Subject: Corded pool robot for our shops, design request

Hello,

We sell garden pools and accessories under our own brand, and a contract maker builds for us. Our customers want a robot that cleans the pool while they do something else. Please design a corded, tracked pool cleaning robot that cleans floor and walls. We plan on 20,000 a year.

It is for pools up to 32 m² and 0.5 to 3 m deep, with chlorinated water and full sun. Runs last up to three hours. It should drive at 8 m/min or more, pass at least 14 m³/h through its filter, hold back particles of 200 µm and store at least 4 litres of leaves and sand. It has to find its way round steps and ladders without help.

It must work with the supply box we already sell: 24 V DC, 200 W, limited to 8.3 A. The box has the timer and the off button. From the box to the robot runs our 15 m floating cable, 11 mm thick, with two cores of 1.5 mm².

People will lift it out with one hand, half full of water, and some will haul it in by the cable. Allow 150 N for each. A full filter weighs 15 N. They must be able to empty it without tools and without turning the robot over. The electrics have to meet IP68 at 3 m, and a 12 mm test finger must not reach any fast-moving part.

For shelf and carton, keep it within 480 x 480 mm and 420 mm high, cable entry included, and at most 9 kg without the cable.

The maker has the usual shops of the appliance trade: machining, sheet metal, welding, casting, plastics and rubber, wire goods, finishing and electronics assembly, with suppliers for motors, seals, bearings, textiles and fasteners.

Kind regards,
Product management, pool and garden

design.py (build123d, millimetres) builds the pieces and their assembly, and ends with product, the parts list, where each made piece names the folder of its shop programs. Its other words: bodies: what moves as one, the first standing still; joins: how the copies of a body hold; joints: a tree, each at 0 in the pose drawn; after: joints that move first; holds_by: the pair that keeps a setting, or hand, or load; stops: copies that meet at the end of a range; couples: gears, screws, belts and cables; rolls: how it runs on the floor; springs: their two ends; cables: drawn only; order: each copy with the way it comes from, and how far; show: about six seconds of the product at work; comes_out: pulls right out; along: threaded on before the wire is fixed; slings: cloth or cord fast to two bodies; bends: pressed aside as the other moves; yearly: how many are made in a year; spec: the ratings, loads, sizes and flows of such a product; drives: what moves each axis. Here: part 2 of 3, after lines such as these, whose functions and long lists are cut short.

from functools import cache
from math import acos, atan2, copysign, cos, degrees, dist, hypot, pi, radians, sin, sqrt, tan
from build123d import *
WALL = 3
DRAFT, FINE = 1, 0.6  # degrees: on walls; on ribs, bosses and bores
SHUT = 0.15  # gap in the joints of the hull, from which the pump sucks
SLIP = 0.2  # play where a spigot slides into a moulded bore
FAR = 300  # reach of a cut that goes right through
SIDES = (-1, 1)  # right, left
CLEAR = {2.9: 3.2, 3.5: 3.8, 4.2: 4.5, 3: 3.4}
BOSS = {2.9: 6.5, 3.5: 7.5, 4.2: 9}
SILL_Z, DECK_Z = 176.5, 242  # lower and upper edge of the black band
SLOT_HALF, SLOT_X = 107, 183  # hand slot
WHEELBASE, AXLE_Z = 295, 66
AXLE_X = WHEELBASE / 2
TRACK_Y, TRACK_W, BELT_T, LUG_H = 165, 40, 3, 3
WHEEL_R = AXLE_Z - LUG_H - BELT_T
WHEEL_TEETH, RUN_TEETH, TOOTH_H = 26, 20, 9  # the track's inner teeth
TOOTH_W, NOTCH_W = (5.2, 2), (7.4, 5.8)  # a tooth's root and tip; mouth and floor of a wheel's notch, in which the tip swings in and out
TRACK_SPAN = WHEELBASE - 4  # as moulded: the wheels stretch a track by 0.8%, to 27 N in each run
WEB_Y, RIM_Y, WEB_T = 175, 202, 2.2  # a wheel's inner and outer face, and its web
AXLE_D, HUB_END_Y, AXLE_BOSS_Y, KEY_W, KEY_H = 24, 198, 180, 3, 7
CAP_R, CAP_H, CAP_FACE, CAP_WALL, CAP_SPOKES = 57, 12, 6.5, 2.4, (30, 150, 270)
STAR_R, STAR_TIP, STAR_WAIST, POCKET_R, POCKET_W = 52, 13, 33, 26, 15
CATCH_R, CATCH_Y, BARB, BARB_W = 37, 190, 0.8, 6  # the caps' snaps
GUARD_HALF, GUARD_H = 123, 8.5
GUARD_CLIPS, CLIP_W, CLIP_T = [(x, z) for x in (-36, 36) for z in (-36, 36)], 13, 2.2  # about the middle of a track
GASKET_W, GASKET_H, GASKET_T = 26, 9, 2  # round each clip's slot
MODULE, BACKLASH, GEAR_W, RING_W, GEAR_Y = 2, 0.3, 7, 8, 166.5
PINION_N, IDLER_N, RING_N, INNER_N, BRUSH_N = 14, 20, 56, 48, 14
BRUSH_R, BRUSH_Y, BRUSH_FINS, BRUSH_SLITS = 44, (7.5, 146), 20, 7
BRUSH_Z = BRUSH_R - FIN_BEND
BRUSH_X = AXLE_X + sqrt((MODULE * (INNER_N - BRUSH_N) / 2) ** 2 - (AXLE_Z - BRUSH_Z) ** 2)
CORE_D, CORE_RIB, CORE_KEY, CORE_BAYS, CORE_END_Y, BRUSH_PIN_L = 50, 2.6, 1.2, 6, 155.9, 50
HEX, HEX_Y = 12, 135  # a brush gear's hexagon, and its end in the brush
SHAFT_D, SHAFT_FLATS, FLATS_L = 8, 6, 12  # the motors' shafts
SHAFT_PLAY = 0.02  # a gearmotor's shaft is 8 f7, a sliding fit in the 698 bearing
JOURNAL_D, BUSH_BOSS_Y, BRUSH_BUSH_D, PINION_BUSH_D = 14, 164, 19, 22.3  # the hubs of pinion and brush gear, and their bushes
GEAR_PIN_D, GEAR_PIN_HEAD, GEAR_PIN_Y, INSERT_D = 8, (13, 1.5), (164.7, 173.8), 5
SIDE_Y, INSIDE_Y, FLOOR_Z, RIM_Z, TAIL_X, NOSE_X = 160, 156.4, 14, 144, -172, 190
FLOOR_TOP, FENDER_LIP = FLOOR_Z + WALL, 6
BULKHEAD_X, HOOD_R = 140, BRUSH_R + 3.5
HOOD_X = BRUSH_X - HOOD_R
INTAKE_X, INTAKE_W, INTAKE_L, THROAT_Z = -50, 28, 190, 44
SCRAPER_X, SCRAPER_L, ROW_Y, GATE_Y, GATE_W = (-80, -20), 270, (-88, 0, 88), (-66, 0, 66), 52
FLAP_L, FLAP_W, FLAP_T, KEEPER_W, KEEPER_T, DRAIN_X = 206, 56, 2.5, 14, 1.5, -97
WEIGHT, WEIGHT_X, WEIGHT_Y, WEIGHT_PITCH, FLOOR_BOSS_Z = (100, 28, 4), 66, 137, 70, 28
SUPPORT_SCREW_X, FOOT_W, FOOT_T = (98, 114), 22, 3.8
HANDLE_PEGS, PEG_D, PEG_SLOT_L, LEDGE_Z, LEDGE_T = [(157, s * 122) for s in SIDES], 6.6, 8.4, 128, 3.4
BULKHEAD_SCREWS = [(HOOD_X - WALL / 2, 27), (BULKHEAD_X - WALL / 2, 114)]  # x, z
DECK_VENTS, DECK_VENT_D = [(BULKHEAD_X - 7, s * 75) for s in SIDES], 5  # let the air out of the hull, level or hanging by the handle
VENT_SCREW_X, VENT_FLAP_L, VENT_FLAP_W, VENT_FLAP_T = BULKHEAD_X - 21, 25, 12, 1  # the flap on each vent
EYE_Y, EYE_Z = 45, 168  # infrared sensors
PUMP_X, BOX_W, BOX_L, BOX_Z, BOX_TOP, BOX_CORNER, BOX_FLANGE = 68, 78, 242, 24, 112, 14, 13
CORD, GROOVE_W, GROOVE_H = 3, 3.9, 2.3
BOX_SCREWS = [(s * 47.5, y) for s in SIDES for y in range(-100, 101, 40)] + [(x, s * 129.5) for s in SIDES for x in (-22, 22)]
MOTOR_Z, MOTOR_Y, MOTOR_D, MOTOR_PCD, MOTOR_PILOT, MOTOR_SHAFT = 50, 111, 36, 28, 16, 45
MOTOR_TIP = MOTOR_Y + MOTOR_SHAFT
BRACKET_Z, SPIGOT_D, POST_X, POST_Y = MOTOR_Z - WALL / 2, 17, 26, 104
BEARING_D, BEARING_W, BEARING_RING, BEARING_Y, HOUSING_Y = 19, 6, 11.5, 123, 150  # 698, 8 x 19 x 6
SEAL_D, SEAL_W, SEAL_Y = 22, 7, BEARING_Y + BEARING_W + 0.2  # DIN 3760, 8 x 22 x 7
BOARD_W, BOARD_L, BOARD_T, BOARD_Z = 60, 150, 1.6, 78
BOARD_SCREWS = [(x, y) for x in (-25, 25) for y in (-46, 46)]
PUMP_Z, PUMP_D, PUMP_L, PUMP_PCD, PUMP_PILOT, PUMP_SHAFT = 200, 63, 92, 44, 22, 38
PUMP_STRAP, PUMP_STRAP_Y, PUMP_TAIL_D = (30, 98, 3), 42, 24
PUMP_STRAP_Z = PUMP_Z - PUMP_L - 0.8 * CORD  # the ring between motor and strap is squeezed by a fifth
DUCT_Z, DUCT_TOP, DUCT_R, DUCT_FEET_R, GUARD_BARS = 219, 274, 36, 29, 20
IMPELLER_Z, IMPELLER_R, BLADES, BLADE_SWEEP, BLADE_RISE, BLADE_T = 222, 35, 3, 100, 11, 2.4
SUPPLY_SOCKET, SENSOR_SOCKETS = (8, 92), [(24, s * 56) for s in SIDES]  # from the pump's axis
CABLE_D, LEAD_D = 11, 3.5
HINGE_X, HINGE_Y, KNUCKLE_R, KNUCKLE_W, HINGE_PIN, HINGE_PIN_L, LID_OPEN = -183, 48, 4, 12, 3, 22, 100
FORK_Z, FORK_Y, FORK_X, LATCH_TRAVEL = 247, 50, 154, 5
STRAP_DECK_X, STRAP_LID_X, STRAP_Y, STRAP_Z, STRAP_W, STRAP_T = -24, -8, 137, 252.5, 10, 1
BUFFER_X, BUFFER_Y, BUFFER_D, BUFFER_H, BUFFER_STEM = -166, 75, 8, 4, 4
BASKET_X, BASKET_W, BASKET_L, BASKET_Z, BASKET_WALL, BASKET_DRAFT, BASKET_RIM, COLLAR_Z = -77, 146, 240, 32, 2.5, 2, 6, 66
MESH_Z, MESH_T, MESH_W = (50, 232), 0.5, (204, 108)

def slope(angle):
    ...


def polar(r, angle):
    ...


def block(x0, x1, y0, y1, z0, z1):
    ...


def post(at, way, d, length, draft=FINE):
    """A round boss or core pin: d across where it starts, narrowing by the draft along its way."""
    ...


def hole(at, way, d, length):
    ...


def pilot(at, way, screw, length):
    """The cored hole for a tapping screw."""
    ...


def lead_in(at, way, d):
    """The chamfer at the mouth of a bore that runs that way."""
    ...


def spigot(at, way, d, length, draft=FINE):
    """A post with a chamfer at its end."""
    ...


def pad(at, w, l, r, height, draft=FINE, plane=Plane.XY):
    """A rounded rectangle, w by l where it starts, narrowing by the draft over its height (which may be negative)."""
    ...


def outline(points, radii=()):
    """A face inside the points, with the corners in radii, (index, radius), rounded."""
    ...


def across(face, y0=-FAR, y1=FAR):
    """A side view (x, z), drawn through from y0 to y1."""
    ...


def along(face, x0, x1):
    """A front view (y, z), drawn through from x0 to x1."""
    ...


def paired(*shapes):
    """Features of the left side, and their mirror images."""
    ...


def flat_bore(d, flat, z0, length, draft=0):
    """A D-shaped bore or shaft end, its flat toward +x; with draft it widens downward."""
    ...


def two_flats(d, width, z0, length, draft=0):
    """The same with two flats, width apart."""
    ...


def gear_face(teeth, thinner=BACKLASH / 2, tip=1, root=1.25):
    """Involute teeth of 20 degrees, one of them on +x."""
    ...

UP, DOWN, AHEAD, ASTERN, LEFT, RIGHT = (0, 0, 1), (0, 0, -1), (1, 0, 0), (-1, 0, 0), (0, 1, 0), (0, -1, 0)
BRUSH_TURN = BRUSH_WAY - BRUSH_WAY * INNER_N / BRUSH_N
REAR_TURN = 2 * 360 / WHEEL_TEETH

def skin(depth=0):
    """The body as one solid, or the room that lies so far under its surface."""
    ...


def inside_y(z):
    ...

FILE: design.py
def round_throat(more, z):
    """The outline of the intake's throat at its foot, so much larger, and raised to z."""
    with BuildSketch(Plane.XY.offset(z)) as ring, Locations((INTAKE_X, 0)):
        RectangleRounded(INTAKE_W + 5.6 + 2 * more, INTAKE_L + 5.6 + 2 * more, 7 + more)
    return ring.sketch.face().outer_wire()


def throat():
    return Solid.make_loft([round_throat(0, FLOOR_TOP), round_throat(-(THROAT_Z - FLOOR_TOP) * slope(FINE), THROAT_Z)], ruled=True)


LIP_ROOT, LIP_TIP = BASKET_Z - 4.5, BASKET_Z + 0.7


def lip_room(more=0):
    """All inside the flare of the throat's seal."""
    return Solid.make_loft([round_throat(more - 0.3, LIP_ROOT + 0.5), round_throat(more + 5, LIP_TIP)], ruled=True)


def make_throat_seal():
    """Stretched over the throat; the basket's floor bends its lip down by 0.7, so that no water passes by the filter."""
    with BuildPart() as seal:
        add(Solid.make_loft([round_throat(more, z) for more, z in ((2, FLOOR_TOP), (2, LIP_ROOT), (6, LIP_TIP - 0.7), (5.6, LIP_TIP))], ruled=True))
        add(Solid.make_loft([round_throat(-0.3, z) for z in (FLOOR_TOP, LIP_TIP)], ruled=True), mode=Mode.SUBTRACT)
        add(lip_room(), mode=Mode.SUBTRACT)
    return seal.part


def behind_bulkhead(less=0):
    """All behind the bulkhead's front face, which curves over the brush."""
    r, x = HOOD_R + less, BULKHEAD_X - less
    top = (x, BRUSH_Z + sqrt(r**2 - (BRUSH_X - x) ** 2))
    with BuildSketch() as side:
        with BuildLine():
            RadiusArc((BRUSH_X - r, BRUSH_Z), top, r)
            Polyline(top, (x, FAR), (0, FAR), (0, 0), (BRUSH_X - r, 0), (BRUSH_X - r, BRUSH_Z))
        make_face()
    return across(side.face())


def bulkhead_pilots():
    return paired(*(pilot((x, inside_y(z) + 1, z), RIGHT, 4.2, 16) for x, z in BULKHEAD_SCREWS))


def peg_slots(height=LEDGE_T):
    """In the ledges, across the robot: the shell's pegs bear fore and aft, and are free sideways."""
    with BuildPart() as slots:
        with BuildSketch(Plane.XY.offset(LEDGE_Z - LEDGE_T)), Locations(HANDLE_PEGS):
            SlotOverall(PEG_SLOT_L, PEG_D + SLIP, rotation=90)
        extrude(amount=height, taper=-FINE)
    return slots.solids()


def make_bulkhead():
    """The ribbed black wall behind scoop and brush."""
    step, top = RIM_Z + SHUT, DECK_Z - WALL - SHUT
    half = [(inside_y(FLOOR_TOP), FLOOR_TOP), (inside_y(step), step), (FAR, step), (FAR, top)]
    edge = along(outline(half + [(-y, z) for y, z in half[::-1]]), 0, FAR)
    forward = lambda y, z, w, h, x, length: pad((y, z, x), w, h, 0, length, plane=Plane.YZ)
    with BuildPart() as bulkhead:
        add(behind_bulkhead() - behind_bulkhead(WALL))
        add(paired(*(hole((x, inside_y(z) - 17.5, z), LEFT, BOSS[4.2], 20) for x, z in BULKHEAD_SCREWS)))
        add(edge, mode=Mode.INTERSECT)
        add(block(0, FAR, -FAR, FAR, step, top) - skin(WALL + SHUT), mode=Mode.SUBTRACT)  # it follows the shell's inside
        add([forward(y, 138, 2, 110, BULKHEAD_X, 4) for y in range(-90, 91, 30)] + [forward(0, 96, 2 * SLOT_HALF, 2, BULKHEAD_X, 4)])
        for x, y in HANDLE_PEGS:  # ledges that take the handle's load
            add(forward(y, LEDGE_Z - LEDGE_T / 2, 22, LEDGE_T, BULKHEAD_X, x + 7 - BULKHEAD_X))
            add([forward(y + s * 9, LEDGE_Z - 13, 2.4, 24, BULKHEAD_X, 24) & across(outline([(BULKHEAD_X, LEDGE_Z - 24), (x + 7, LEDGE_Z - 3), (x + 7, LEDGE_Z - 1), (BULKHEAD_X, LEDGE_Z - 1)])) for s in SIDES])
        add([*bulkhead_pilots(), *peg_slots()], mode=Mode.SUBTRACT)
        add([hole((BULKHEAD_X, s * EYE_Y, EYE_Z), ASTERN, 12.2, WALL) for s in SIDES], mode=Mode.SUBTRACT)  # M12 sensors
    return bulkhead.part


def make_scraper():
    """A soft blade before and behind the intake; its gates, 11 mm high, let leaves and gravel in from either side."""
    with BuildPart() as scraper:
        add(pad((0, 0, 0), 13, SCRAPER_L, 1, -WALL))
        add(pad((5.4, 0, -WALL), 2, SCRAPER_L - 2, 0, 1.5 - FLOOR_Z + WALL, 2))
        add([pad((5.4, y, -WALL), 6, GATE_W, 0, -FLOOR_Z, -5) for y in GATE_Y], mode=Mode.SUBTRACT)
        with Locations([(0, y, 0) for y in ROW_Y]):
            Hole(CLEAR[3.5] / 2, WALL)
    return scraper.part


def make_flap():
    """Shuts the basket's inlet when the pump stops, and the drain while it runs."""
    with BuildPart() as flap:
        with BuildSketch():
            with Locations((FLAP_W / 2 - KEEPER_W / 2, 0)):
                RectangleRounded(FLAP_W, FLAP_L, 4)
            with Locations([(0, y) for y in ROW_Y]):
                Circle(CLEAR[3.5] / 2, mode=Mode.SUBTRACT)
        extrude(amount=FLAP_T)
    return flap.part


def make_flap_keeper():
    with BuildPart() as keeper:
        with BuildSketch():
            RectangleRounded(KEEPER_W, FLAP_L, 3)
            with Locations([(0, y) for y in ROW_Y]):
                Circle(CLEAR[3.5] / 2, mode=Mode.SUBTRACT)
        extrude(amount=KEEPER_T)
    return keeper.part


def make_vent_flap():
    """Lets air out of the hull, and is drawn shut by the pump's suction; the origin on the deck, at its screw."""
    with BuildPart() as flap:
        with BuildSketch():
            with Locations(((DECK_VENTS[0][0] - VENT_SCREW_X) / 2, 0)):
                RectangleRounded(VENT_FLAP_L, VENT_FLAP_W, 3)
            with Locations((0, 0)):
                Circle(CLEAR[3.5] / 2, mode=Mode.SUBTRACT)
        extrude(amount=VENT_FLAP_T)
    return flap.part


def make_weight():
    with BuildPart() as weight:  # lies on bosses of its own, and is changed to trim the robot
        with BuildSketch():
            RectangleRounded(*WEIGHT[:2], 4)
            with GridLocations(WEIGHT_PITCH, 0, 2, 1):
                Circle(2.5, mode=Mode.SUBTRACT)
        extrude(amount=WEIGHT[2])
    return weight.part


# ---------------------------------------------------------------- filter basket

def basket_form(less=0):
    return pad((BASKET_X, 0, DECK_Z + WALL), BASKET_W - 2 * less, BASKET_L - 2 * less, 10 - less, BASKET_Z + less - DECK_Z - WALL, BASKET_DRAFT)


def basket_walls():
    """The inner face of each wall (front, rear, left, right): its origin at the rim, y up the wall, z outward."""
    return [Pos(BASKET_X, 0, DECK_Z + WALL) * Rot(0, 0, turn) * Pos(0, BASKET_WALL - size / 2, 0) * Rot(90 + BASKET_DRAFT, 0, 0)
            for turn, size in ((90, BASKET_W), (270, BASKET_W), (180, BASKET_L), (0, BASKET_L))]


def mesh_panel(width):
    with BuildPart() as mesh:  # woven polypropylene, 180 micron, heat-sealed to the inside of the basket's bars
        with BuildSketch():
            RectangleRounded(width, MESH_Z[1] - MESH_Z[0], 4)
        extrude(amount=MESH_T)
    return mesh.part


def make_long_mesh():
    return mesh_panel(MESH_W[0])


def make_short_mesh():
    return mesh_panel(MESH_W[1])


def mesh_places():
    return [wall * Pos(0, sum(MESH_Z) / 2 - DECK_Z - WALL, -MESH_T) for wall in basket_walls()]


def basket_windows():
    windows = []
    for k, place in enumerate(mesh_places()):
        width, height, count = MESH_W[k // 2] - 2, MESH_Z[1] - MESH_Z[0] - 2, 4 - k // 2 * 2
        windows += [place * pad(((i + 0.5) * width / count - width / 2, j * height / 4, 0), width / count - 7, height / 2 - 7, 4, BASKET_WALL + 2 * MESH_T, -5)
                    for i in range(count) for j in SIDES]
    return windows


FLAP_X = INTAKE_X - 28


def basket_inlet():
    return pad((INTAKE_X, 0, BASKET_Z), INTAKE_W + 7, INTAKE_L + 7, 7.5, COLLAR_Z - BASKET_Z)


def make_basket():
    with BuildPart() as basket:
        add(basket_form())
        add(pad((BASKET_X, 0, DECK_Z), BASKET_W + 2 * BASKET_RIM, BASKET_L + 2 * BASKET_RIM, 16, WALL))
        add(basket_form(BASKET_WALL), mode=Mode.SUBTRACT)
        add(pad((INTAKE_X, 0, BASKET_Z + 1), INTAKE_W + 12, INTAKE_L + 12, 10, COLLAR_Z - BASKET_Z - 1))  # collar over the throat
        add([post((FLAP_X, y, BASKET_Z + 1), UP, BOSS[3.5] + 2, COLLAR_Z - BASKET_Z - 1) for y in ROW_Y])
        add([basket_inlet(), *(post((FLAP_X, y, BASKET_Z), UP, 5, 18) for y in ROW_Y), *(pilot((FLAP_X, y, COLLAR_Z), DOWN, 3.5, 13) for y in ROW_Y)], mode=Mode.SUBTRACT)
        add(pad((INTAKE_X, 0, BASKET_Z), INTAKE_W + 9, INTAKE_L + 9, 8.5, 1.5, 40), mode=Mode.SUBTRACT)  # leads the collar onto the throat
        add(basket_windows(), mode=Mode.SUBTRACT)
        add([hole((BASKET_X, s * (BASKET_L / 2 + 2), DECK_Z + WALL), DOWN, 3.1, 2) for s in SIDES], mode=Mode.SUBTRACT)
    return basket.part


def under_handle(drop):
    """All under the basket handle's top face, lowered by drop."""
    half = [(FAR, -9), (FAR, WALL - drop), (BASKET_L / 2 - 8, WALL - drop), (BASKET_L / 2 - 45, 21 - drop)]
    return along(outline(half + [(-y, z) for y, z in half[::-1]], [(2, 8), (3, 30), (4, 30), (5, 8)]), -50, 50)


def make_basket_handle():
    with BuildPart() as handle:
        add(pad((0, 0, -6), 22, BASKET_L + 2 * BASKET_RIM, 3, 30, DRAFT) & under_handle(0))
        add(under_handle(WALL) - (pad((0, 0, -6), 30, BASKET_L - 14, 0, 30, -DRAFT) - pad((0, 0, -6), 17, BASKET_L, 0, 30, DRAFT) - under_handle(8)), mode=Mode.SUBTRACT)
        add([hole((0, s * (BASKET_L / 2 + 2), 0), DOWN, 3, 1.8) for s in SIDES])
    return handle.part


# ---------------------------------------------------------------- tracks, wheels and gears; z is outward

BELT_R = WHEEL_R + BELT_T / 2  # the belt's middle, which keeps its length as it bends
TRACK_PITCH = (TRACK_SPAN + pi * BELT_R) / (RUN_TEETH + WHEEL_TEETH / 2)


def track_places():
    """Each lug's place on the belt's inner face, with x outward."""
    places = []
    for turn in (0, 180):
        places += [Rot(0, 0, turn) * Pos(TRACK_SPAN / 2, 0) * Rot(0, 0, degrees(k * TRACK_PITCH / BELT_R)) * Pos(WHEEL_R, 0) for k in range(-(WHEEL_TEETH // 4), WHEEL_TEETH // 4 + 1)]
        places += [Rot(0, 0, turn) * Pos((k - (RUN_TEETH - 1) / 2) * TRACK_PITCH, WHEEL_R) * Rot(0, 0, 90) for k in range(RUN_TEETH)]
    return places


def make_track():
    """Polyurethane of 90 Shore A, drawn as moulded; the mould is an oval, not a ring"""
    lug = outline([(BELT_T - 1, -3.8), (BELT_T + LUG_H, -2), (BELT_T + LUG_H, 2), (BELT_T - 1, 3.8)])
    tooth = outline([(1, -TOOTH_W[0] / 2), (1, TOOTH_W[0] / 2), (-TOOTH_H, TOOTH_W[1] / 2), (-TOOTH_H, -TOOTH_W[1] / 2)])
    with BuildPart() as track:
        with BuildSketch():
            SlotCenterToCenter(TRACK_SPAN, 2 * (WHEEL_R + BELT_T))
            SlotCenterToCenter(TRACK_SPAN, 2 * WHEEL_R, mode=Mode.SUBTRACT)
            add([place * lug for place in track_places()])
        extrude(amount=TRACK_W)
        with BuildSketch(Plane.XY.offset(WEB_Y + WEB_T + 0.8 - TRACK_Y)):  # inner teeth, between the wheels' flanges and caps
            add([place * tooth for place in track_places()])
        extrude(amount=RIM_Y - WEB_Y - WEB_T - 1.6)
    return track.part

def notched(outer, inner, wide, narrow, z):
    """A circle with a notch for each tooth of the track."""
    a, b, edges = degrees(wide / 2 / outer), degrees(narrow / 2 / inner), []
    for k in range(WHEEL_TEETH):
        turn, step = 360 * k / WHEEL_TEETH, 360 / WHEEL_TEETH
        points = [(*polar(r, turn + angle), z) for r, angle in ((outer, -a), (inner, -b), (inner, b), (outer, a), (outer, step / 2), (outer, step - a))]
        edges += [*(Edge.make_line(p, q) for p, q in zip(points, points[1:4])), Edge.make_three_point_arc(*points[3:])]
    return Wire(edges)


def hub_bore(more=0):
    return post((0, 0, 0), UP, AXLE_D + 0.3 + more, HUB_END_Y - WEB_Y)


def barb_windows():
    return [Rot(0, 0, angle + 60) * pad((CATCH_R + 1.1, 0, 0), 3, BARB_W + 0.5, 0, CATCH_Y - WEB_Y) for angle in CAP_SPOKES]


def wheel():
    high, root = RIM_Y - WEB_Y, WHEEL_R - TOOTH_H - 0.3
    less, catch = (high - WEB_T) * slope(FINE), CATCH_Y - WEB_Y
    with BuildPart() as shape:
        Cylinder(WHEEL_R, WEB_T, align=(Align.CENTER, Align.CENTER, Align.MIN))
        add(Solid.make_loft([notched(WHEEL_R - d, root - d, *(w + 2 * d for w in NOTCH_W), z) for d, z in ((0, WEB_T), (less, high))], ruled=True))
        add(Solid.make_loft([notched(WHEEL_R - 2.4 + d, root - 2.4 + d, *(w + 3.8 - 2 * d for w in NOTCH_W), z) for d, z in ((0, WEB_T), (less, high))], ruled=True), mode=Mode.SUBTRACT)
        add(post((0, 0, WEB_T), UP, AXLE_D + 6, HUB_END_Y - 0.3 - WEB_Y - WEB_T))
        ribs = [Rot(0, 0, round(angle * WHEEL_TEETH / 360) * 360 / WHEEL_TEETH) * pad(((root + 12) / 2, 0, WEB_T), root - 14.4, 1.8, 0, 14) for angle in CAP_SPOKES]
        for angle in CAP_SPOKES:  # posts with a barb for the cap
            barb = across(outline([(CATCH_R - 1, catch), (CATCH_R + BARB, catch), (CATCH_R + BARB, catch + 1), (CATCH_R - 0.4, catch + 4), (CATCH_R - 1, catch + 4)]), -BARB_W / 2, BARB_W / 2)
            ribs += [Rot(0, 0, angle + 60) * shape for shape in (pad((24.5, 0, WEB_T), 23, 2, 0, 14), pad((CATCH_R - 1.3, 0, WEB_T), 2.6, 14, 0, catch + 4 - WEB_T), barb)]
        add(ribs)
        add([hub_bore(), lead_in((0, 0, 0), UP, AXLE_D + 0.3), *barb_windows()], mode=Mode.SUBTRACT)
    return shape.part


def make_idler_wheel():
    with BuildPart() as idler:
        add(wheel())
    return idler.part


def make_drive_wheel():
    with BuildPart() as drive:
        add(wheel())
        with BuildSketch():  # the idler gear drives the outer teeth, the inner ones drive the brush
            add(gear_face(RING_N))
            add(gear_face(INNER_N, -BACKLASH / 2, 1.25, 0.7), mode=Mode.SUBTRACT)
        extrude(amount=-RING_W)
    return drive.part


def make_wheel_bush():
    """A wheel's axle, keyed into the chassis' socket; z = 0 at the wheel's inner face."""
    foot, end = SIDE_Y - WEB_Y, HUB_END_Y - WEB_Y
    with BuildPart() as bush:
        add([spigot((0, 0, 0), UP, AXLE_D, end), spigot((0, 0, 0), DOWN, AXLE_D, -foot)])
        add(post((0, 0, end), DOWN, AXLE_D - 5, end - foot), mode=Mode.SUBTRACT)
        add([pad((0, 0, foot), 2 * AXLE_D, KEY_W + 0.2, 0, KEY_H + 0.5), pad((0, 0, end), 2 * AXLE_D, KEY_W + 0.2, 0, -3)], mode=Mode.SUBTRACT)
    return bush.part


def make_wheel_disc():
    """Clamps a bush in its socket and holds the wheel on it; z = 0 at its inner end."""
    end = HUB_END_Y - AXLE_BOSS_Y
    with BuildPart() as disc:
        add([spigot((0, 0, end), DOWN, AXLE_D - 5.2, end), hole((0, 0, end), UP, AXLE_D + 9, 2.5), pad((0, 0, end), AXLE_D - 1.5, KEY_W, 0, -2.6)])
        add(post((0, 0, WALL), UP, AXLE_D - 10.6, end, -FINE), mode=Mode.SUBTRACT)
        with Locations((0, 0, WALL)):
            Hole(CLEAR[4.2] / 2)
    return disc.part


def star(tip_half, waist, z):
    corner = lambda angle, s: (Rot(0, 0, angle) * Pos(STAR_R + 2, s * tip_half, z)).position
    return Wire.make_polygon([spot for angle in CAP_SPOKES for spot in (corner(angle, -1), corner(angle, 1), Vector(*polar(waist, angle + 60), z))])


def cap_relief():
    """A domed star with bevelled flanks, and in each arm a pocket with a ramp at its inner end."""
    low, high, rise = CAP_FACE - 0.5, CAP_H + 0.5, CAP_H + 0.5 - CAP_FACE
    with BuildPart() as relief:
        with BuildSketch(Plane.XZ):
            with BuildLine():
                TangentArc((0, CAP_H), (STAR_R, low + 0.3), tangent=(1, 0))
                Polyline((STAR_R, low + 0.3), (STAR_R, low), (0, low), (0, CAP_H))
            make_face()
        revolve(axis=Axis.Z)
        add(Solid.make_loft([star(STAR_TIP, STAR_WAIST, low), star(STAR_TIP - 10, STAR_WAIST - 12, high)], ruled=True), mode=Mode.INTERSECT)
        ends = [Wire.make_polygon([(r, -half, z), (CAP_R, -half, z), (CAP_R, half, z), (r, half, z)])
                for r, half, z in ((POCKET_R, POCKET_W / 2, CAP_FACE), (POCKET_R - 1.8 * rise, POCKET_W / 2 + 0.5 * rise, high))]
        add([Rot(0, 0, angle) * Solid.make_loft(ends, ruled=True) for angle in CAP_SPOKES], mode=Mode.SUBTRACT)
    return relief.part


def cap_windows():
    """Each runs out along the nearest axis, as the mould's slides do."""
    window = block(-WALL, FAR, -BARB_W / 2 - 0.2, BARB_W / 2 + 0.2, CATCH_Y - 0.1 - RIM_Y, CATCH_Y + 5 - RIM_Y)
    return [Pos(polar(CATCH_R + BARB / 2, angle + 60)) * Rot(0, 0, 90 * round((angle + 60) / 90)) * window for angle in CAP_SPOKES]


def make_wheel_cap():
    relief, inner = cap_relief(), CAP_FACE - CAP_WALL
    with BuildPart() as cap:
        with BuildSketch(Plane.XZ):  # a raised rim round a shallow dish
            add(outline([(0, 0), (CAP_R, 0), (CAP_R - 0.3, CAP_FACE + 1.7), (CAP_R - 4.5, CAP_FACE + 1.7), (CAP_R - 7, CAP_FACE), (0, CAP_FACE)], [(2, 2.5), (3, 2)]))
        revolve(axis=Axis.Z)
        add(relief)
        add(post((0, 0, 0), UP, 2 * (CAP_R - CAP_WALL), inner, 2) + Pos(0, 0, -CAP_WALL) * relief, mode=Mode.SUBTRACT)
        add([Rot(0, 0, angle + 60) * pad((CATCH_R + 1.15, 0, inner + 0.5), 2.2, 14, 0, CATCH_Y - 4.5 - RIM_Y - inner) for angle in CAP_SPOKES])  # snap loops
        add(cap_windows(), mode=Mode.SUBTRACT)
    return cap.part


def clip_windows():
    return [block(x - BARB_W / 2 - 0.3, x + BARB_W / 2 + 0.3, z - 2 * z / abs(z), FAR * z / abs(z), inside_y(AXLE_Z - 36) - 0.1 - RIM_Y, SIDE_Y + 0.5 - RIM_Y) for x, z in GUARD_CLIPS]


def make_track_cover():
    """The plate between the wheel caps; z = 0 at the wheels' outer face."""
    def form(less):
        top = GUARD_H - less
        plate = pad((0, 0, 0.8 - less), 2 * (GUARD_HALF - less), 2 * (CAP_R - less), 0, GUARD_H - 0.8, 3)
        plate = plate if less else plate.fillet(2, plate.faces().sort_by(Axis.Z)[-1].edges())
        ends = [post((s * AXLE_X, 0, -5), UP, 2 * (CAP_R + 1.2 + less), 20, -2) for s in SIDES]
        bevels = [Solid.make_cone(CAP_R - 12 + less, CAP_R + 18 + less, 6, Plane(origin=(s * (AXLE_X + 1), -9, top - 5))) for s in SIDES]
        return plate - ends - bevels

    with BuildPart() as cover:
        add(form(0))
        add(form(CAP_WALL), mode=Mode.SUBTRACT)
        root, wall = GUARD_H - CAP_WALL + 0.5, SIDE_Y - RIM_Y
        for x, z in GUARD_CLIPS:  # the clips' shoulders stand on the chassis, their loops go through it
            add(pad((x, z, root), CLIP_W + 7, CLIP_T + 0.9, 0, wall - root, 0.55))
            add(pad((x, z, wall), CLIP_W, CLIP_T, 0, -7.5))
        add([pad((x, 0, root), 1.6, 2 * CAP_R - 3, 0, 1.5 - root) for x in (-60, -15, 15, 60)])
        add(clip_windows(), mode=Mode.SUBTRACT)
    return cover.part


def make_clip_gasket():
    """Sponge rubber, glued round a clip's slot in the chassis; the clip's shoulders spread it by 0.2 on each side. z = 0 on the wall."""
    with BuildPart() as gasket:
        with BuildSketch():
            RectangleRounded(GASKET_W, GASKET_H, 3)
            Rectangle(CLIP_W + 5.7, CLIP_T - 0.4, mode=Mode.SUBTRACT)
        extrude(amount=GASKET_T)
    return gasket.part


def make_pinion():
    """Its long hub runs in a bush, and sits on the two flats of the gearmotor's shaft."""
    tip = MOTOR_TIP - GEAR_Y
    with BuildPart() as pinion:
        with BuildSketch():
            add(gear_face(PINION_N))
        extrude(amount=GEAR_W)
        add(spigot((0, 0, 0), DOWN, JOURNAL_D, FLATS_L - tip))
        add([two_flats(SHAFT_D + 0.05, SHAFT_FLATS + 0.05, tip - FLATS_L, FLATS_L, FINE), lead_in((0, 0, tip - FLATS_L), UP, SHAFT_D)], mode=Mode.SUBTRACT)
        add([post((0, 0, tip + WALL), UP, 8, 30, -FINE), post((0, 0, WALL), UP, 16, GEAR_W, -2)], mode=Mode.SUBTRACT)
        with Locations((0, 0, 0)):
            Hole(CLEAR[3] / 2)
    return pinion.part


def bush(d, end_y):
    """A wet bearing for a gear's hub, keyed in the chassis wall; z = 0 on the wall's boss."""
    depth, flange = BUSH_BOSS_Y - end_y, GEAR_Y - 0.3 - BUSH_BOSS_Y
    with BuildPart() as shape:
        add([hole((0, 0, 0), UP, d + 5, flange), spigot((0, 0, 0), DOWN, d, depth), pad((d / 2, 0, 0), 4, KEY_W, 0, -3)])
        add([post((0, 0, flange), DOWN, JOURNAL_D + 0.25, flange + depth), lead_in((0, 0, flange), DOWN, JOURNAL_D + 0.25)], mode=Mode.SUBTRACT)
    return shape.part


def make_pinion_bush():
    """Reaches on into the bore of the motor box's seals: it lines the box up with the chassis, takes the teeth's load and keeps sand from the lips."""
    return bush(PINION_BUSH_D, MOTOR_TIP - FLATS_L)


def make_idler_gear():
    with BuildPart() as gear:
        with BuildSketch():
            add(gear_face(IDLER_N))
            Circle(GEAR_PIN_D / 2 + 0.125, mode=Mode.SUBTRACT)
        extrude(amount=GEAR_W)
        for z, way in ((0, UP), (GEAR_W, DOWN)):
            add([post((0, 0, z), way, 30, 2.2, 3) - post((0, 0, z), way, 13.5, 2.2, -3), lead_in((0, 0, z), way, GEAR_PIN_D + 0.25)], mode=Mode.SUBTRACT)
    return gear.part


def make_gear_pin():
    """The idler gear's hollow axle."""
    length = GEAR_PIN_Y[1] - GEAR_PIN_Y[0]
    with BuildPart() as pin:
        add([hole((0, 0, 0), DOWN, GEAR_PIN_D, length), hole((0, 0, 0), UP, *GEAR_PIN_HEAD)])
        chamfer(pin.edges().group_by(Axis.Z)[0] + pin.edges().group_by(Axis.Z)[-1], 0.3)
        Hole(CLEAR[4.2] / 2)
    return pin.part


# ---------------------------------------------------------------- brush

def drive_hexagon(zero_y, more=0):
    """The brush gear's end, or its socket in the brush; z = 0 at zero_y."""
    with BuildPart() as shape:
        with BuildSketch(Plane.XY.offset(CORE_END_Y + 0.2 - zero_y)):
            RegularPolygon((HEX + more) / 2, 6, major_radius=False)
        extrude(amount=HEX_Y - CORE_END_Y - 0.2, taper=FINE)
    return shape.part


def make_brush_gear():
    """With a journal, and a hexagon that takes a jammed brush's 1.75 N m at 4 MPa."""
    end = HEX_Y - GEAR_Y
    with BuildPart() as gear:
        with BuildSketch():
            add(gear_face(BRUSH_N))
        extrude(amount=GEAR_W)
        add(post((0, 0, 0), DOWN, JOURNAL_D, GEAR_Y - CORE_END_Y - 0.2))
        add(drive_hexagon(GEAR_Y) & spigot((0, 0, 0), DOWN, JOURNAL_D - 0.2, -end))
        add([post((0, 0, end + WALL), UP, 8.4, 40, -FINE), post((0, 0, WALL), UP, 16, GEAR_W, -2), hole((0, 0, end), UP, CLEAR[4.2], WALL)], mode=Mode.SUBTRACT)
    return gear.part


def make_brush_bush():
    return bush(BRUSH_BUSH_D, CORE_END_Y + 0.3)


CORE_NOSE = CORE_RIB + 0.7  # how far the inner hub stands before the sleeve


def core_bores():
    """For the centre support's pin, blind so that it can't wander; for the gear's hexagon and its screw."""
    pin = post((0, 0, -CORE_NOSE), UP, SHAFT_D + 0.65, BRUSH_PIN_L / 2 + 1 - BRUSH_Y[0] + CORE_NOSE, 0.5) + lead_in((0, 0, -CORE_NOSE), UP, SHAFT_D + 0.65)
    return pin, drive_hexagon(BRUSH_Y[0], 0.2) + [pilot((0, 0, HEX_Y - BRUSH_Y[0]), DOWN, 4.2, 15), lead_in((0, 0, CORE_END_Y - BRUSH_Y[0]), DOWN, HEX + 1)]


def make_brush_core():
    """Four ribs key the sleeve and discs carry it; notches let it flood and drain. z = 0 at the sleeve's inner end."""
    length, reach, floor, end = BRUSH_Y[1] - BRUSH_Y[0], CORE_D / 2 + CORE_KEY, HEX_Y - BRUSH_Y[0], CORE_END_Y - BRUSH_Y[0]
    thin = CORE_RIB / 2 - CORE_D * slope(FINE)
    wedge = along(outline([(-CORE_D, -thin), (0, -CORE_RIB / 2), (CORE_D, -thin), (CORE_D, thin), (0, CORE_RIB / 2), (-CORE_D, thin)]), -CORE_D, CORE_D)
    discs = [(-CORE_RIB / 2, CORE_D + 4), *((length * k / CORE_BAYS, CORE_D) for k in range(1, CORE_BAYS)), (length + CORE_RIB / 2, CORE_D + 1.5)]
    with BuildPart() as core:
        add([Pos(0, 0, z) * (hole((0, 0, -WALL), UP, d, 2 * WALL) & wedge) for z, d in discs])
        add(paired(*(pad((s * 12, length / 2, -13), 6, 2 * length, 0, -CORE_D / 2, -DRAFT, Plane.XZ) for s in SIDES)), mode=Mode.SUBTRACT)
        add(block(-reach, reach, -CORE_RIB / 2, CORE_RIB / 2, 0, length))
        add(paired(pad((0, length / 2, 0), CORE_RIB, length + 1.5, 0, -reach, plane=Plane.XZ)))
        with BuildSketch(Plane.XZ):  # hubs
            add(outline([(0, -CORE_NOSE), (7, -CORE_NOSE), (7, 20.5), (0, 21.5)]))
            add(outline([(0, floor - 18), (4.3, floor - 17), (4.3, floor - 3.5), (9, floor - 2.5), (9, end - 2.8), (12.5, end - 2.4), (12.5, end), (0, end)]))  # its collar bears on the bush in the chassis wall
        revolve(axis=Axis.Z)
        add(core_bores(), mode=Mode.SUBTRACT)
    return core.part


def make_brush_sleeve():
    length, core = BRUSH_Y[1] - BRUSH_Y[0], CORE_D / 2 + WALL
    with BuildPart() as sleeve:
        with BuildSketch():
            Circle(core)
            for k, tip in enumerate((BRUSH_R, BRUSH_Z)):  # the shorter fins sweep, and scrub as the longer ones wear
                with PolarLocations(0, BRUSH_FINS // 2, 360 * k / BRUSH_FINS):
                    add(outline([(core - 1, -0.9), (tip, -0.5), (tip, 0.5), (core - 1, 0.9)]))
            Circle(CORE_D / 2 - 0.6, mode=Mode.SUBTRACT)  # stretched over the core
            with PolarLocations(CORE_D / 2, 4):
                Rectangle(2 * CORE_KEY + 0.1, CORE_RIB + 0.1, mode=Mode.SUBTRACT)
        extrude(amount=length)
        with BuildSketch(Plane.XY.offset(length / (BRUSH_SLITS + 1))):  # slits let the fins follow the floor
            Circle(BRUSH_R + 1)
            Circle(core + 5, mode=Mode.SUBTRACT)
        slit = extrude(amount=0.6, both=True, mode=Mode.PRIVATE)
        add([Pos(0, 0, length * k / (BRUSH_SLITS + 1)) * slit for k in range(BRUSH_SLITS)], mode=Mode.SUBTRACT)
    return sleeve.part


SUPPORT_HALF = BRUSH_Y[0] - CORE_NOSE - 0.3


def make_brush_support():
    """The arm between the brush's halves."""
    low, heel, toe = FLOOR_Z - 7, SUPPORT_SCREW_X[0] - 8, HOOD_X + 11
    with BuildPart() as support:
        with BuildSketch(Plane.XZ):
            with Locations((BRUSH_X, BRUSH_Z)):
                Circle(13)
            add(outline([(HOOD_X - 4, low), (HOOD_X + 16, low), (BRUSH_X + 6, BRUSH_Z - 11), (BRUSH_X - 7, BRUSH_Z + 10), (HOOD_X + 2, FLOOR_Z + 5), (HOOD_X + 0.5, FLOOR_Z - 0.2), (HOOD_X - 4, FLOOR_Z - 0.2)]))
        extrude(amount=1.7, both=True)
        add(hole((BRUSH_X, -SUPPORT_HALF, BRUSH_Z), LEFT, SHAFT_D + 7, 2 * SUPPORT_HALF))
        add(paired(pad(((heel + toe) / 2, (low + FLOOR_Z) / 2, 0), toe - heel, FLOOR_Z - low, 0, -FOOT_W / 2, plane=Plane.XZ)))  # foot
        add(pad(((heel + toe) / 2, 0, FLOOR_Z - FOOT_T), toe - heel - 6, FOOT_W - 6, 3, -5, -FINE), mode=Mode.SUBTRACT)
        add([hole((x, 0, FLOOR_Z), DOWN, CLEAR[3.5], FOOT_T) for x in SUPPORT_SCREW_X] + [hole((BRUSH_X, -10, BRUSH_Z), LEFT, SHAFT_D - 0.08, 20)], mode=Mode.SUBTRACT)
        add(lead_in((BRUSH_X, SUPPORT_HALF, BRUSH_Z), RIGHT, SHAFT_D), mode=Mode.SUBTRACT)
    return support.part


# ---------------------------------------------------------------- sealed motor box and pump

def box_posts():
    return [(PUMP_X + way * POST_X, s * POST_Y) for s in SIDES for way in SIDES]


def cord_path(more=0):
    """Middle of the O-ring's groove, as width, length and corner radius."""
    return BOX_W + GROOVE_W + 2 * more, BOX_L + GROOVE_W + 2 * more, BOX_CORNER + GROOVE_W / 2 + more


def make_motor_box():
    flange, floor = BOX_TOP - 4.2, BOX_Z + WALL
    rim = [(PUMP_X + x, y) for x, y in BOX_SCREWS]
    boards = [(PUMP_X + x, y) for x, y in BOARD_SCREWS]
    with BuildPart() as box:
        add(pad((PUMP_X, 0, BOX_TOP), BOX_W, BOX_L, BOX_CORNER, BOX_Z - BOX_TOP))
        fillet(box.faces().sort_by(Axis.Z)[0].edges(), 3)
        add(pad((PUMP_X, 0, BOX_TOP), BOX_W + 2 * BOX_FLANGE, BOX_L + 2 * BOX_FLANGE, 22, flange - BOX_TOP))
        add([post((x, y, flange), DOWN, BOSS[3.5], 8.5) for x, y in rim])
        add(paired(post((PUMP_X, BOX_L / 2 - 2, MOTOR_Z), LEFT, SEAL_D + 6.4, HOUSING_Y - BOX_L / 2 + 2)))  # housings of bearing and seals
        add(pad((PUMP_X, 0, BOX_TOP), BOX_W - 2 * WALL, BOX_L - 2 * WALL, BOX_CORNER - WALL, floor - BOX_TOP), mode=Mode.SUBTRACT)
        add(pad((PUMP_X, 0, BOX_TOP), *cord_path(GROOVE_W / 2), -GROOVE_H, 2) - pad((PUMP_X, 0, BOX_TOP), *cord_path(-GROOVE_W / 2), -GROOVE_H, -2), mode=Mode.SUBTRACT)
        add([post((x, y, BOX_Z), DOWN, BOSS[4.2] + 0.5, BOX_Z - FLOOR_TOP) for x, y in box_posts()])  # feet
        add([post((x, y, BRACKET_Z), DOWN, BOSS[3.5] + 0.5, BRACKET_Z - floor, -FINE) for x, y in box_posts()])
        add([post((x, y, BOARD_Z), DOWN, BOSS[2.9] + 1, BOARD_Z - floor, -FINE) for x, y in boards])
        cores = [pilot((x, y, FLOOR_TOP), UP, 4.2, 15.5) for x, y in box_posts()] + [post((x, y, BOX_Z), UP, 4.4, BOARD_Z - BOX_Z - 13) for x, y in boards]
        pilots = [pilot((x, y, BRACKET_Z), DOWN, 3.5, 13) for x, y in box_posts()] + [pilot((x, y, BOARD_Z), DOWN, 2.9, 10) for x, y in boards]
        add(cores + pilots + [pilot((x, y, BOX_TOP), DOWN, 3.5, 10.6) for x, y in rim], mode=Mode.SUBTRACT)
        steps = ((MOTOR_Y, SPIGOT_D), (BEARING_Y, BEARING_D - 0.1), (SEAL_Y, SEAL_D))  # one pin forms the seats of bracket, bearing, seals and bush
        add(paired(*(hole((PUMP_X, y, MOTOR_Z), LEFT, d, SEAL_Y + 2 * SEAL_W + 0.5 - y) for y, d in steps)), mode=Mode.SUBTRACT)
        add(paired(post((PUMP_X, SEAL_Y + 2 * SEAL_W + 0.5, MOTOR_Z), LEFT, SEAL_D, 10, -FINE), post((PUMP_X, HOUSING_Y - 1, MOTOR_Z), LEFT, SEAL_D, 1, -20), lead_in((PUMP_X, SEAL_Y, MOTOR_Z), RIGHT, BEARING_D)), mode=Mode.SUBTRACT)
    return box.part


PUMP_SEAL_Z = PUMP_Z + 5


def make_box_cover():
    """Built about the pump's axis. Its tower holds the pump motor by a pilot and four pegs, and has no hole but the shaft's."""
    top, plate = PUMP_Z + WALL, BOX_TOP + WALL
    lip = [(BOX_W - 2 * (WALL + less), BOX_L - 2 * (WALL + less), BOX_CORNER - WALL - less) for less in (0.25, 2)]
    with BuildPart() as cover:
        add(pad((0, 0, BOX_TOP), BOX_W + 2 * BOX_FLANGE, BOX_L + 2 * BOX_FLANGE, 22, WALL))
        add(pad((0, 0, plate), BOX_W + 4, BOX_L + 4, BOX_CORNER + 2, 6, DRAFT) - pad((0, 0, plate), BOX_W, BOX_L, BOX_CORNER, 6, -DRAFT))  # stiffens the rim
        add(pad((0, 0, BOX_TOP), *lip[0], -WALL, 10) - pad((0, 0, BOX_TOP), *lip[1], -WALL, -DRAFT))  # leads it into the box
        add([pad((0, s * y, plate), BOX_W + 1, 2, 0, 6) for s in SIDES for y in (22, 73)])
        add(post((0, 0, top), DOWN, PUMP_D + 7.4, top - plate, -FINE))
        add(post((0, 0, top), UP, SEAL_D + 6.4, PUMP_SEAL_Z + 2 * SEAL_W + 1 - top))
        add([post((*polar(DUCT_FEET_R, 90 * k), DUCT_Z + 1), DOWN, BOSS[3.5], DUCT_Z + 1 - top, -FINE) for k in range(4)])
        add([post((0, s * PUMP_STRAP_Y, z), way, BOSS[3.5], length) for s in SIDES for z, way, length in ((BOX_TOP, DOWN, BOX_TOP - PUMP_STRAP_Z), (plate, UP, 5))])  # blind bosses for the strap
        add(post((0, 0, PUMP_Z), DOWN, PUMP_D + 1.4, PUMP_Z - BOX_TOP, -FINE), mode=Mode.SUBTRACT)
        add([spigot((*polar(PUMP_PCD / 2, 45 + 90 * k), PUMP_Z), DOWN, 3.1, 4) for k in range(4)])
        add([hole((0, 0, PUMP_SEAL_Z), UP, SEAL_D, 20), post((0, 0, PUMP_SEAL_Z + 2 * SEAL_W + 0.2), UP, SEAL_D, 1, -20),
             hole((0, 0, PUMP_Z), UP, PUMP_PILOT + 0.1, 2.2), lead_in((0, 0, PUMP_Z), UP, PUMP_PILOT), hole((0, 0, PUMP_Z), UP, SHAFT_D + 6, 6)], mode=Mode.SUBTRACT)
        add([pilot((*polar(DUCT_FEET_R, 90 * k), DUCT_Z + 1), DOWN, 3.5, DUCT_Z - top) for k in range(4)], mode=Mode.SUBTRACT)
        add([pilot((0, s * PUMP_STRAP_Y, PUMP_STRAP_Z), UP, 3.5, 11.5) for s in SIDES], mode=Mode.SUBTRACT)
        with BuildSketch(Plane.XY.offset(BOX_TOP)):
            with Locations(BOX_SCREWS):
                Circle(CLEAR[3.5] / 2)
            with Locations(SENSOR_SOCKETS):
                Circle(5.1)  # M10 thread of an M8 socket
            with Locations(SUPPLY_SOCKET):
                Circle(10.1)  # M20
        extrude(amount=WALL, mode=Mode.SUBTRACT)
    return cover.part


def make_pump_strap():
    """Presses the pump motor up into its tower, through a rubber ring that keeps the force as the plastic creeps."""
    with BuildPart() as strap:
        with BuildSketch():
            RectangleRounded(*PUMP_STRAP[:2], 6)
            with GridLocations(0, 2 * PUMP_STRAP_Y, 1, 2):
                Circle(CLEAR[3.5] / 2, mode=Mode.SUBTRACT)
        extrude(amount=PUMP_STRAP[2])
    return strap.part


BRACKET_R, EAR_W, EAR_L = 20, 10, 14


def make_motor_bracket():
    """Its spigot centres the gearmotor in the bore of bearing and seals; its ears are screwed to two posts once the bearing is in, and take the torque. z = 0 on the gearmotor's face, y up."""
    wall = BOX_L / 2 - WALL - (BOX_TOP - MOTOR_Z + SPIGOT_D / 2 + 2) * slope(FINE) - MOTOR_Y
    arm = [(POST_X + EAR_W / 2, -WALL / 2), (POST_X + EAR_W / 2, WALL), polar(BRACKET_R - 1, 55)]
    with BuildPart() as bracket:
        with BuildSketch():
            Circle(BRACKET_R)
            add(outline(arm + [(-x, y) for x, y in arm[::-1]]))
        extrude(amount=WALL)
        add([post((0, 0, WALL), UP, SPIGOT_D + 4, wall - WALL), spigot((0, 0, wall), UP, SPIGOT_D - SLIP / 2, BEARING_Y - 0.2 - MOTOR_Y - wall)])  # the collar stops on the box's wall
        add([pad((s * POST_X, 0, 0), EAR_W, WALL, 0, -EAR_L) for s in SIDES])
        add([pad((s * POST_X, 0, POST_Y - MOTOR_Y + CLEAR[3.5] / 2), CLEAR[3.5], 2 * WALL, 0, -EAR_L, -FINE) for s in SIDES], mode=Mode.SUBTRACT)
        add([hole((0, 0, 0), UP, MOTOR_PILOT + SLIP / 2, 2.2), lead_in((0, 0, 0), UP, MOTOR_PILOT), post((0, 0, 0), UP, 12.5, 20, -FINE)], mode=Mode.SUBTRACT)
        with Locations((0, 0, WALL)), PolarLocations(MOTOR_PCD / 2, 4, 45):
            Hole(CLEAR[3] / 2, WALL)
    return bracket.part


def make_duct():
    with BuildPart() as duct:
        with BuildSketch(Plane.XZ):
            spread = (DUCT_TOP - DUCT_Z) * slope(FINE)
            add(outline([(DUCT_R - 0.2, DUCT_Z), (DUCT_R + 7, DUCT_Z), (DUCT_R + 7, DUCT_Z + 2.5), (DUCT_R + 3.2, DUCT_Z + 2.5), (DUCT_R + 3.2 - spread, DUCT_TOP), (DUCT_R - 0.2 + spread, DUCT_TOP)], [(0, 2)]))
        revolve(axis=Axis.Z)
        with BuildSketch(Plane.XY.offset(DUCT_Z)), PolarLocations(DUCT_FEET_R, 4):
            with Locations((2, 0)):
                RectangleRounded(15, 11, 4)
            Circle(CLEAR[3.5] / 2, mode=Mode.SUBTRACT)
        extrude(amount=WALL + 0.5)
        add([post((*polar(DUCT_FEET_R, 90 * k), DUCT_Z + 1), DOWN, BOSS[3.5] + 0.1, 1, -15) for k in range(4)], mode=Mode.SUBTRACT)  # the tower's posts centre it on the impeller
        add([post((*polar(DUCT_R + 4.5, 360 * (k + 0.5) / GUARD_BARS), DUCT_Z), DOWN, WALL, DUCT_Z - PUMP_Z - WALL, DRAFT) for k in range(GUARD_BARS)])  # keep fingers from the impeller
    return duct.part


BLADE_Z, IMPELLER_SHAFT = IMPELLER_Z + 7, (6, 5.5)


def blade(turn, under, over, reach=IMPELLER_R + 1, more=0):
    """A screw surface of the blades' pitch, made thick: so far under and over its middle. The impeller turns anticlockwise, seen from above."""
    sections = []
    for k in range(9):
        angle = -more + (BLADE_SWEEP + 2 * more) * k / 8
        z = BLADE_Z + BLADE_RISE * angle / BLADE_SWEEP
        sections.append(Wire.make_polygon([(*polar(r, turn - angle), z + h) for r, h in ((5, -under), (reach, -under), (reach, over), (5, over))]))
    return Solid.make_loft(sections)


def make_impeller():
    tip = PUMP_Z + PUMP_SHAFT
    with BuildPart() as impeller:
        for k in range(BLADES):
            turn = 360 * k / BLADES
            with BuildSketch(Plane.XY.offset(IMPELLER_Z), mode=Mode.PRIVATE) as plan:
                with BuildLine():
                    rim = [polar(IMPELLER_R, turn - angle) for angle in (12, BLADE_SWEEP / 2, BLADE_SWEEP - 2)]
                    ThreePointArc(*rim)
                    Polyline(rim[2], polar(5.5, turn - BLADE_SWEEP + 2), polar(5.5, turn - BLADE_SWEEP / 2), polar(5.5, turn - 2), polar(IMPELLER_R - 9, turn - 2), rim[0])
                make_face()
                fillet(plan.vertices().sort_by_distance((0, 0, 0))[-3:], 4)
            add(Solid.extrude(Pos(0, 0, IMPELLER_Z) * plan.sketch_local.face(), (0, 0, 30)) & blade(turn, BLADE_T / 2, BLADE_T / 2))
        add([post((0, 0, BLADE_Z + 5), UP, 13, 11), post((0, 0, BLADE_Z + 5), DOWN, 13, BLADE_Z + 5 - IMPELLER_Z)])
        add([flat_bore(IMPELLER_SHAFT[0] + 0.05, IMPELLER_SHAFT[1] + 0.05, IMPELLER_Z, tip - IMPELLER_Z, FINE), hole((0, 0, tip), UP, CLEAR[3], WALL), post((0, 0, tip + WALL), UP, 7.6, 6, -2)], mode=Mode.SUBTRACT)
        add(lead_in((0, 0, IMPELLER_Z), UP, IMPELLER_SHAFT[0]), mode=Mode.SUBTRACT)
    return impeller.part


def make_control_board():
    with BuildPart() as board:
        with BuildSketch():
            RectangleRounded(BOARD_W, BOARD_L, 3)
            with Locations(BOARD_SCREWS):
                Circle(CLEAR[2.9] / 2, mode=Mode.SUBTRACT)
        extrude(amount=BOARD_T)
    return board.part


# ---------------------------------------------------------------- bought parts

GEARMOTOR_L = (32, 46, 7)  # gearbox, motor, Hall sensor's cap


def make_gearmotor():
    box, can, cap = GEARMOTOR_L
    with BuildPart() as motor:
        add([hole((0, 0, 0), DOWN, MOTOR_D, box), hole((0, 0, -box), DOWN, MOTOR_D - 0.5, can), hole((0, 0, -box - can), DOWN, MOTOR_D - 4, cap), hole((0, 0, 0), UP, MOTOR_PILOT, 2)])
        add(block(-7, 7, -2.5, 2.5, -box - can - cap, -box - can - cap - 3))  # plug
        Hole(SHAFT_D / 2 + 0.05, 10)
        with PolarLocations(MOTOR_PCD / 2, 4, 45):
            Hole(1.5, 6)
    return motor.part


def make_gearmotor_shaft():
    """Slides, greased, through the bearing in the motor box; the gearhead's own bearings hold it endwise."""
    with BuildPart() as shaft:
        add(spigot((0, 0, -10), UP, SHAFT_D - SHAFT_PLAY, MOTOR_SHAFT + 10, 0))
        flat = outline([(SHAFT_FLATS / 2, MOTOR_SHAFT), (SHAFT_FLATS / 2, MOTOR_SHAFT - FLATS_L), (SHAFT_D / 2, MOTOR_SHAFT - FLATS_L - 1), (SHAFT_D / 2, MOTOR_SHAFT)])
        add([Rot(0, 0, turn) * across(flat, -SHAFT_D, SHAFT_D) for turn in (0, 180)], mode=Mode.SUBTRACT)
        with Locations((0, 0, MOTOR_SHAFT)):
            Hole(1.5, 9)
    return shaft.part


def make_pump_motor():
    with BuildPart() as motor:
        add(hole((0, 0, 0), DOWN, PUMP_D, PUMP_L))
        chamfer(motor.edges().filter_by(GeomType.CIRCLE), 1)
        add([hole((0, 0, 0), UP, PUMP_PILOT, 2), hole((0, 0, -PUMP_L), DOWN, PUMP_TAIL_D, 2)])
        Hole(SHAFT_D / 2 + 0.05, 20)
        with PolarLocations(PUMP_PCD / 2, 4, 45):
            Hole(2, 8)
    return motor.part


def make_pump_shaft():
    shoulder = IMPELLER_Z - PUMP_Z
    with BuildPart() as shaft:
        add([spigot((0, 0, -20), UP, SHAFT_D, 20 + shoulder, 0), flat_bore(*IMPELLER_SHAFT, shoulder, PUMP_SHAFT - shoulder)])
        with Locations((0, 0, PUMP_SHAFT)):
            Hole(1.5, 9)
    return shaft.part


def make_shaft_seal():
    r, h, w = SHAFT_D / 2, (SEAL_D - SHAFT_D) / 2, SEAL_W
    ring = [(0.93, 0), (1, 0.1), (1, 0.9), (0.93, 1), (0.76, 1), (0.72, 0.95), (0.72, 0.28)]
    lip = [(0.3, 0.28), (0.25, 0.42), (0.3, 0.56), (0.3, 0.76), (0.36, 0.8), (0.36, 0.88), (0.3, 0.95), (0.23, 0.95), (0, 0.72), (0.205, 0.28), (0.22, 0)]
    with BuildPart() as seal:
        with BuildSketch(Plane.XZ):
            add(outline([(r + a * h, b * w) for a, b in ring] + [(r + a * w, b * w) for a, b in lip]))
        revolve(axis=Axis.Z)
    return seal.part


def make_box_o_ring():
    with BuildSketch() as groove:
        RectangleRounded(*cord_path((CORD - GROOVE_W) / 2))
    with BuildPart() as ring:
        with BuildSketch(Plane.XZ), Locations(((BOX_W + CORD) / 2, 0)):
            Circle(CORD / 2)
        sweep(path=groove.face().outer_wire())
    return ring.part


def o_ring(bore, cord):
    with BuildPart() as ring:
        Torus((bore + cord) / 2, cord / 2)
    return ring.part


def hexagon(size, z0, z1):
    with BuildPart() as nut:
        with BuildSketch(Plane.XY.offset(z0)):
            RegularPolygon(size / 2, 6, major_radius=False)
        extrude(amount=z1 - z0)
    return nut.part

SUPPLY_PLUG_L, SENSOR_PLUG_L, SOCKET_FLANGE = 52, 32, 3
SUPPLY_RING, SENSOR_RING = (20, 2), (10, 1.5)  # thread of a socket, and the cord of its O-ring


def ring_groove(thread_d, cord):
    return tube(thread_d, thread_d + 2.6 * cord, 0.75 * cord)


def seated_ring(thread_d, cord):
    """The O-ring under a socket's flange, which the wall squeezes by a quarter."""
    return Pos(0, 0, cord / 4) * o_ring(thread_d, cord)


def make_supply_socket():
    """z = 0 on the wall, under the flange with its O-ring."""
    with BuildPart() as socket:
        add([hole((0, 0, 0), DOWN, 20, 10), hole((0, 0, 0), UP, 27, SOCKET_FLANGE), spigot((0, 0, SOCKET_FLANGE), UP, 18, 10, 0)])
        add([hole((0, 0, SOCKET_FLANGE + 2), UP, 13, 8), ring_groove(*SUPPLY_RING)], mode=Mode.SUBTRACT)
        add([hole((s * 3, 0, SOCKET_FLANGE + 2), UP, 2, 7) for s in SIDES])
    return socket.part


def make_supply_plug():
    """Ring, body and gland nut; z = 0 on the socket's flange."""
    with BuildPart() as plug:
        add([hole((0, 0, 0), UP, 24, 14), hole((0, 0, 14), UP, 20, SUPPLY_PLUG_L - 28), hexagon(20, SUPPLY_PLUG_L - 14, SUPPLY_PLUG_L - 5), post((0, 0, SUPPLY_PLUG_L - 5), UP, 19, 5, 20)])
        add([hole((0, 0, 0), UP, 18, 11), hole((0, 0, SUPPLY_PLUG_L), DOWN, CABLE_D + 0.2, 20)], mode=Mode.SUBTRACT)
    return plug.part


def make_sensor_socket():
    with BuildPart() as socket:
        add([hole((0, 0, 0), DOWN, 10, 12), hole((0, 0, 0), UP, 16, SOCKET_FLANGE)])
        add(ring_groove(*SENSOR_RING), mode=Mode.SUBTRACT)
        with Locations((0, 0, SOCKET_FLANGE)):
            Hole(4, 7)
    return socket.part


def make_sensor_plug():
    with BuildPart() as plug:
        add([spigot((0, 0, 0), DOWN, 8, 6, 0), hole((0, 0, 0), UP, 10, 9), post((0, 0, 9), UP, 9, SENSOR_PLUG_L - 9, 3)])
    return plug.part


def locknut(thread, size, thickness):
    with BuildPart() as nut:
        add(hexagon(size, -thickness, 0))
        Hole(thread / 2)
    return nut.part


SPIRAL = (22, 30, 82, 92, 9)  # top of the hexagons; start and end of the spiral; tip; pitch


def make_spiral_gland():
    hexes, start, end, tip, pitch = SPIRAL
    with BuildPart() as spiral:
        add([hole((0, 0, -14), UP, 20, 20), hole((0, 0, 0), UP, 31, 2), hexagon(27, 2, 6), hole((0, 0, 6), UP, 24, 1), hexagon(27, 7, hexes)])
        add([post((0, 0, hexes), UP, 26, start - hexes, 8), post((0, 0, end), UP, 20, tip - end, 1)])
        with BuildSketch(Plane.XZ), Locations((8.9, start - 3)):
            Rectangle(4.6, 4.6)
        sweep(path=Helix(pitch, end - start + 6, 8.9, center=(0, 0, start - 3), cone_angle=-1.4, mode=Mode.PRIVATE), is_frenet=True)
        Hole(CABLE_D / 2 + 0.1)
    return spiral.part


def make_infrared_sensor():
    with BuildPart() as sensor:
        add([hole((0, 0, 0), DOWN, 12, 20), post((0, 0, 0), UP, 17, 2.5, 15)])
    return sensor.part


def make_cable_plug():
    with BuildPart() as plug:
        add([post((0, 0, 0), UP, 15, 18, -6), hole((0, 0, 18), UP, 22, 22), hole((0, 0, 40), UP, 26, 16)])
        with Locations((0, 0, 56)):
            Hole(9, 10)
        add([hole((s * 3, 0, 46), UP, 2, 8) for s in SIDES])
    return plug.part


def screw(d, length, head, height, point):
    """A pan head screw with a cross recess; z = 0 under its head."""
    with BuildPart() as shape:
        with BuildSketch(Plane.XZ):
            add(outline([(0, -length), (d / 2 - point[0], -length), (d / 2, point[1] - length), (d / 2, 0), (head / 2, 0), (head / 2, height / 2), (0.32 * head, height), (0, height)]))
        revolve(axis=Axis.Z)
        with BuildSketch(Plane.XY.offset(height)), PolarLocations(0, 2, 0, 180):
            Rectangle(0.5 * head, 0.12 * head)
        extrude(amount=-0.6 * height, mode=Mode.SUBTRACT)
    return shape.part


@cache
def tapping(d, length):
    return screw(d, length, round(1.9 * d, 1), 0.83 * d, (0.4 * d, 0.8 * d))


@cache
def machine_screw(d, length):
    return screw(d, length, *{3: (5.6, 2.4), 4: (8, 3.1)}[d], (0.11 * d, 0.12 * d))


def make_insert():
    """A knurled heat-set insert, M4 x 7."""
    with BuildPart() as insert:
        add(hole((0, 0, 0), DOWN, INSERT_D, 7))
        Hole(2)
    return insert.part


def washer_screw(d, length, outside, thickness):
    """A tapping screw with a captive washer; z = 0 under the washer."""
    with BuildPart() as shape:
        add([Pos(0, 0, thickness) * tapping(d, length), hole((0, 0, 0), UP, outside, thickness)])
    return shape.part


def make_lid_buffer():
    """Squeezed by a quarter under the shut lid, it lifts the lid's edge more than 10 mm when the button is pressed."""
    with BuildPart() as buffer:
        add([hole((0, 0, 0), UP, BUFFER_D, BUFFER_H), hole((0, 0, 0), DOWN, BUFFER_STEM, WALL), post((0, 0, -WALL), DOWN, BUFFER_STEM + 1.6, 3, 22)])
    return buffer.part


def make_lid_strap():
    """Folded under the shut lid, taut when it is open; the origin at its screw in the deck."""
    ahead, gap, reach = STRAP_LID_X - STRAP_DECK_X, STRAP_Z - DECK_Z, STRAP_LID_X - HINGE_X
    taut = dist((STRAP_DECK_X - HINGE_X, 0), polar(hypot(reach, gap), LID_OPEN + degrees(atan2(gap, reach))))
    leg = (taut - ahead - pi * (gap - STRAP_T) / 2) / 2
    with BuildPart() as strap:
        with BuildSketch(Plane.XZ), Locations((0, gap / 2)):
            SlotCenterToCenter(2 * leg, gap)
            SlotCenterToCenter(2 * leg, gap - 2 * STRAP_T, mode=Mode.SUBTRACT)
        extrude(amount=STRAP_W / 2, both=True)
        for x, z in ((0, 0), (ahead, gap - STRAP_T)):
            add([block(x + 9, FAR, -FAR, FAR, -1, z + STRAP_T + 1), hole((x, 0, z), UP, CLEAR[3.5], STRAP_T)], mode=Mode.SUBTRACT)
    return strap.part


def tube(bore, outside, length):
    with BuildPart() as shape:
        add(hole((0, 0, 0), UP, outside, length))
        Hole(bore / 2)
    return shape.part


def dowel(d, length, bore=0):
    with BuildPart() as pin:
        add(hole((0, 0, 0), UP, d, length))
        chamfer(pin.edges().filter_by(GeomType.CIRCLE), 0.1 * d)
        if bore:
            Hole(bore / 2)
    return pin.part


# ---------------------------------------------------------------- assembly: on each line the right side comes first

def outward(x, y, z, turn=0):
    """A place on an axis across the robot, z pointing away from the middle; turn is seen from the right."""
    s = 1 if y > 0 else -1
    return Pos(x, y, z) * Rot(-90 * s, 0, 0) * Rot(0, 0, -s * turn)


def upright(x, y, z):
    """The same, with y up on both sides."""
    return Pos(x, y, z) * Rot(0, 0, 180 * (y > 0)) * Rot(90, 0, 0)


def from_below(x, y, z):
    return Pos(x, y, z) * Rot(180, 0, 0)


def both(part, x, y, z, turn=0):
    return [outward(x, s * y, z, turn) * part for s in SIDES]


def on_axles(part, y, turned=False):
    return both(part, AXLE_X, y, AXLE_Z) + both(part, -AXLE_X, y, AXLE_Z, REAR_TURN * turned)


def in_brush(part, y):
    return both(part, BRUSH_X, y, BRUSH_Z, BRUSH_TURN)


COVER_TOP, FORK_TOP, DRAIN_Z = BOX_TOP + WALL, FORK_Z + WALL + 0.3, FLOOR_Z - FLAP_T
SENSOR_SPOTS = [(PUMP_X + x, y) for x, y in SENSOR_SOCKETS]
SUPPLY_SPOT = (PUMP_X + SUPPLY_SOCKET[0], SUPPLY_SOCKET[1])
SPRING_Z = FORK_Z + WALL / 2
COIL_AT, PLUG_AT = (-285, -440), (-315, 10, 13)

if __name__ == "__main__":
    small, medium, large = tapping(2.9, 9.5), tapping(3.5, 13), tapping(4.2, 16)
    m3, scraper_screw, strap_screw = machine_screw(3, 10), washer_screw(3.5, 13, 8, 0.5), washer_screw(3.5, 9.5, 8, 0.5)
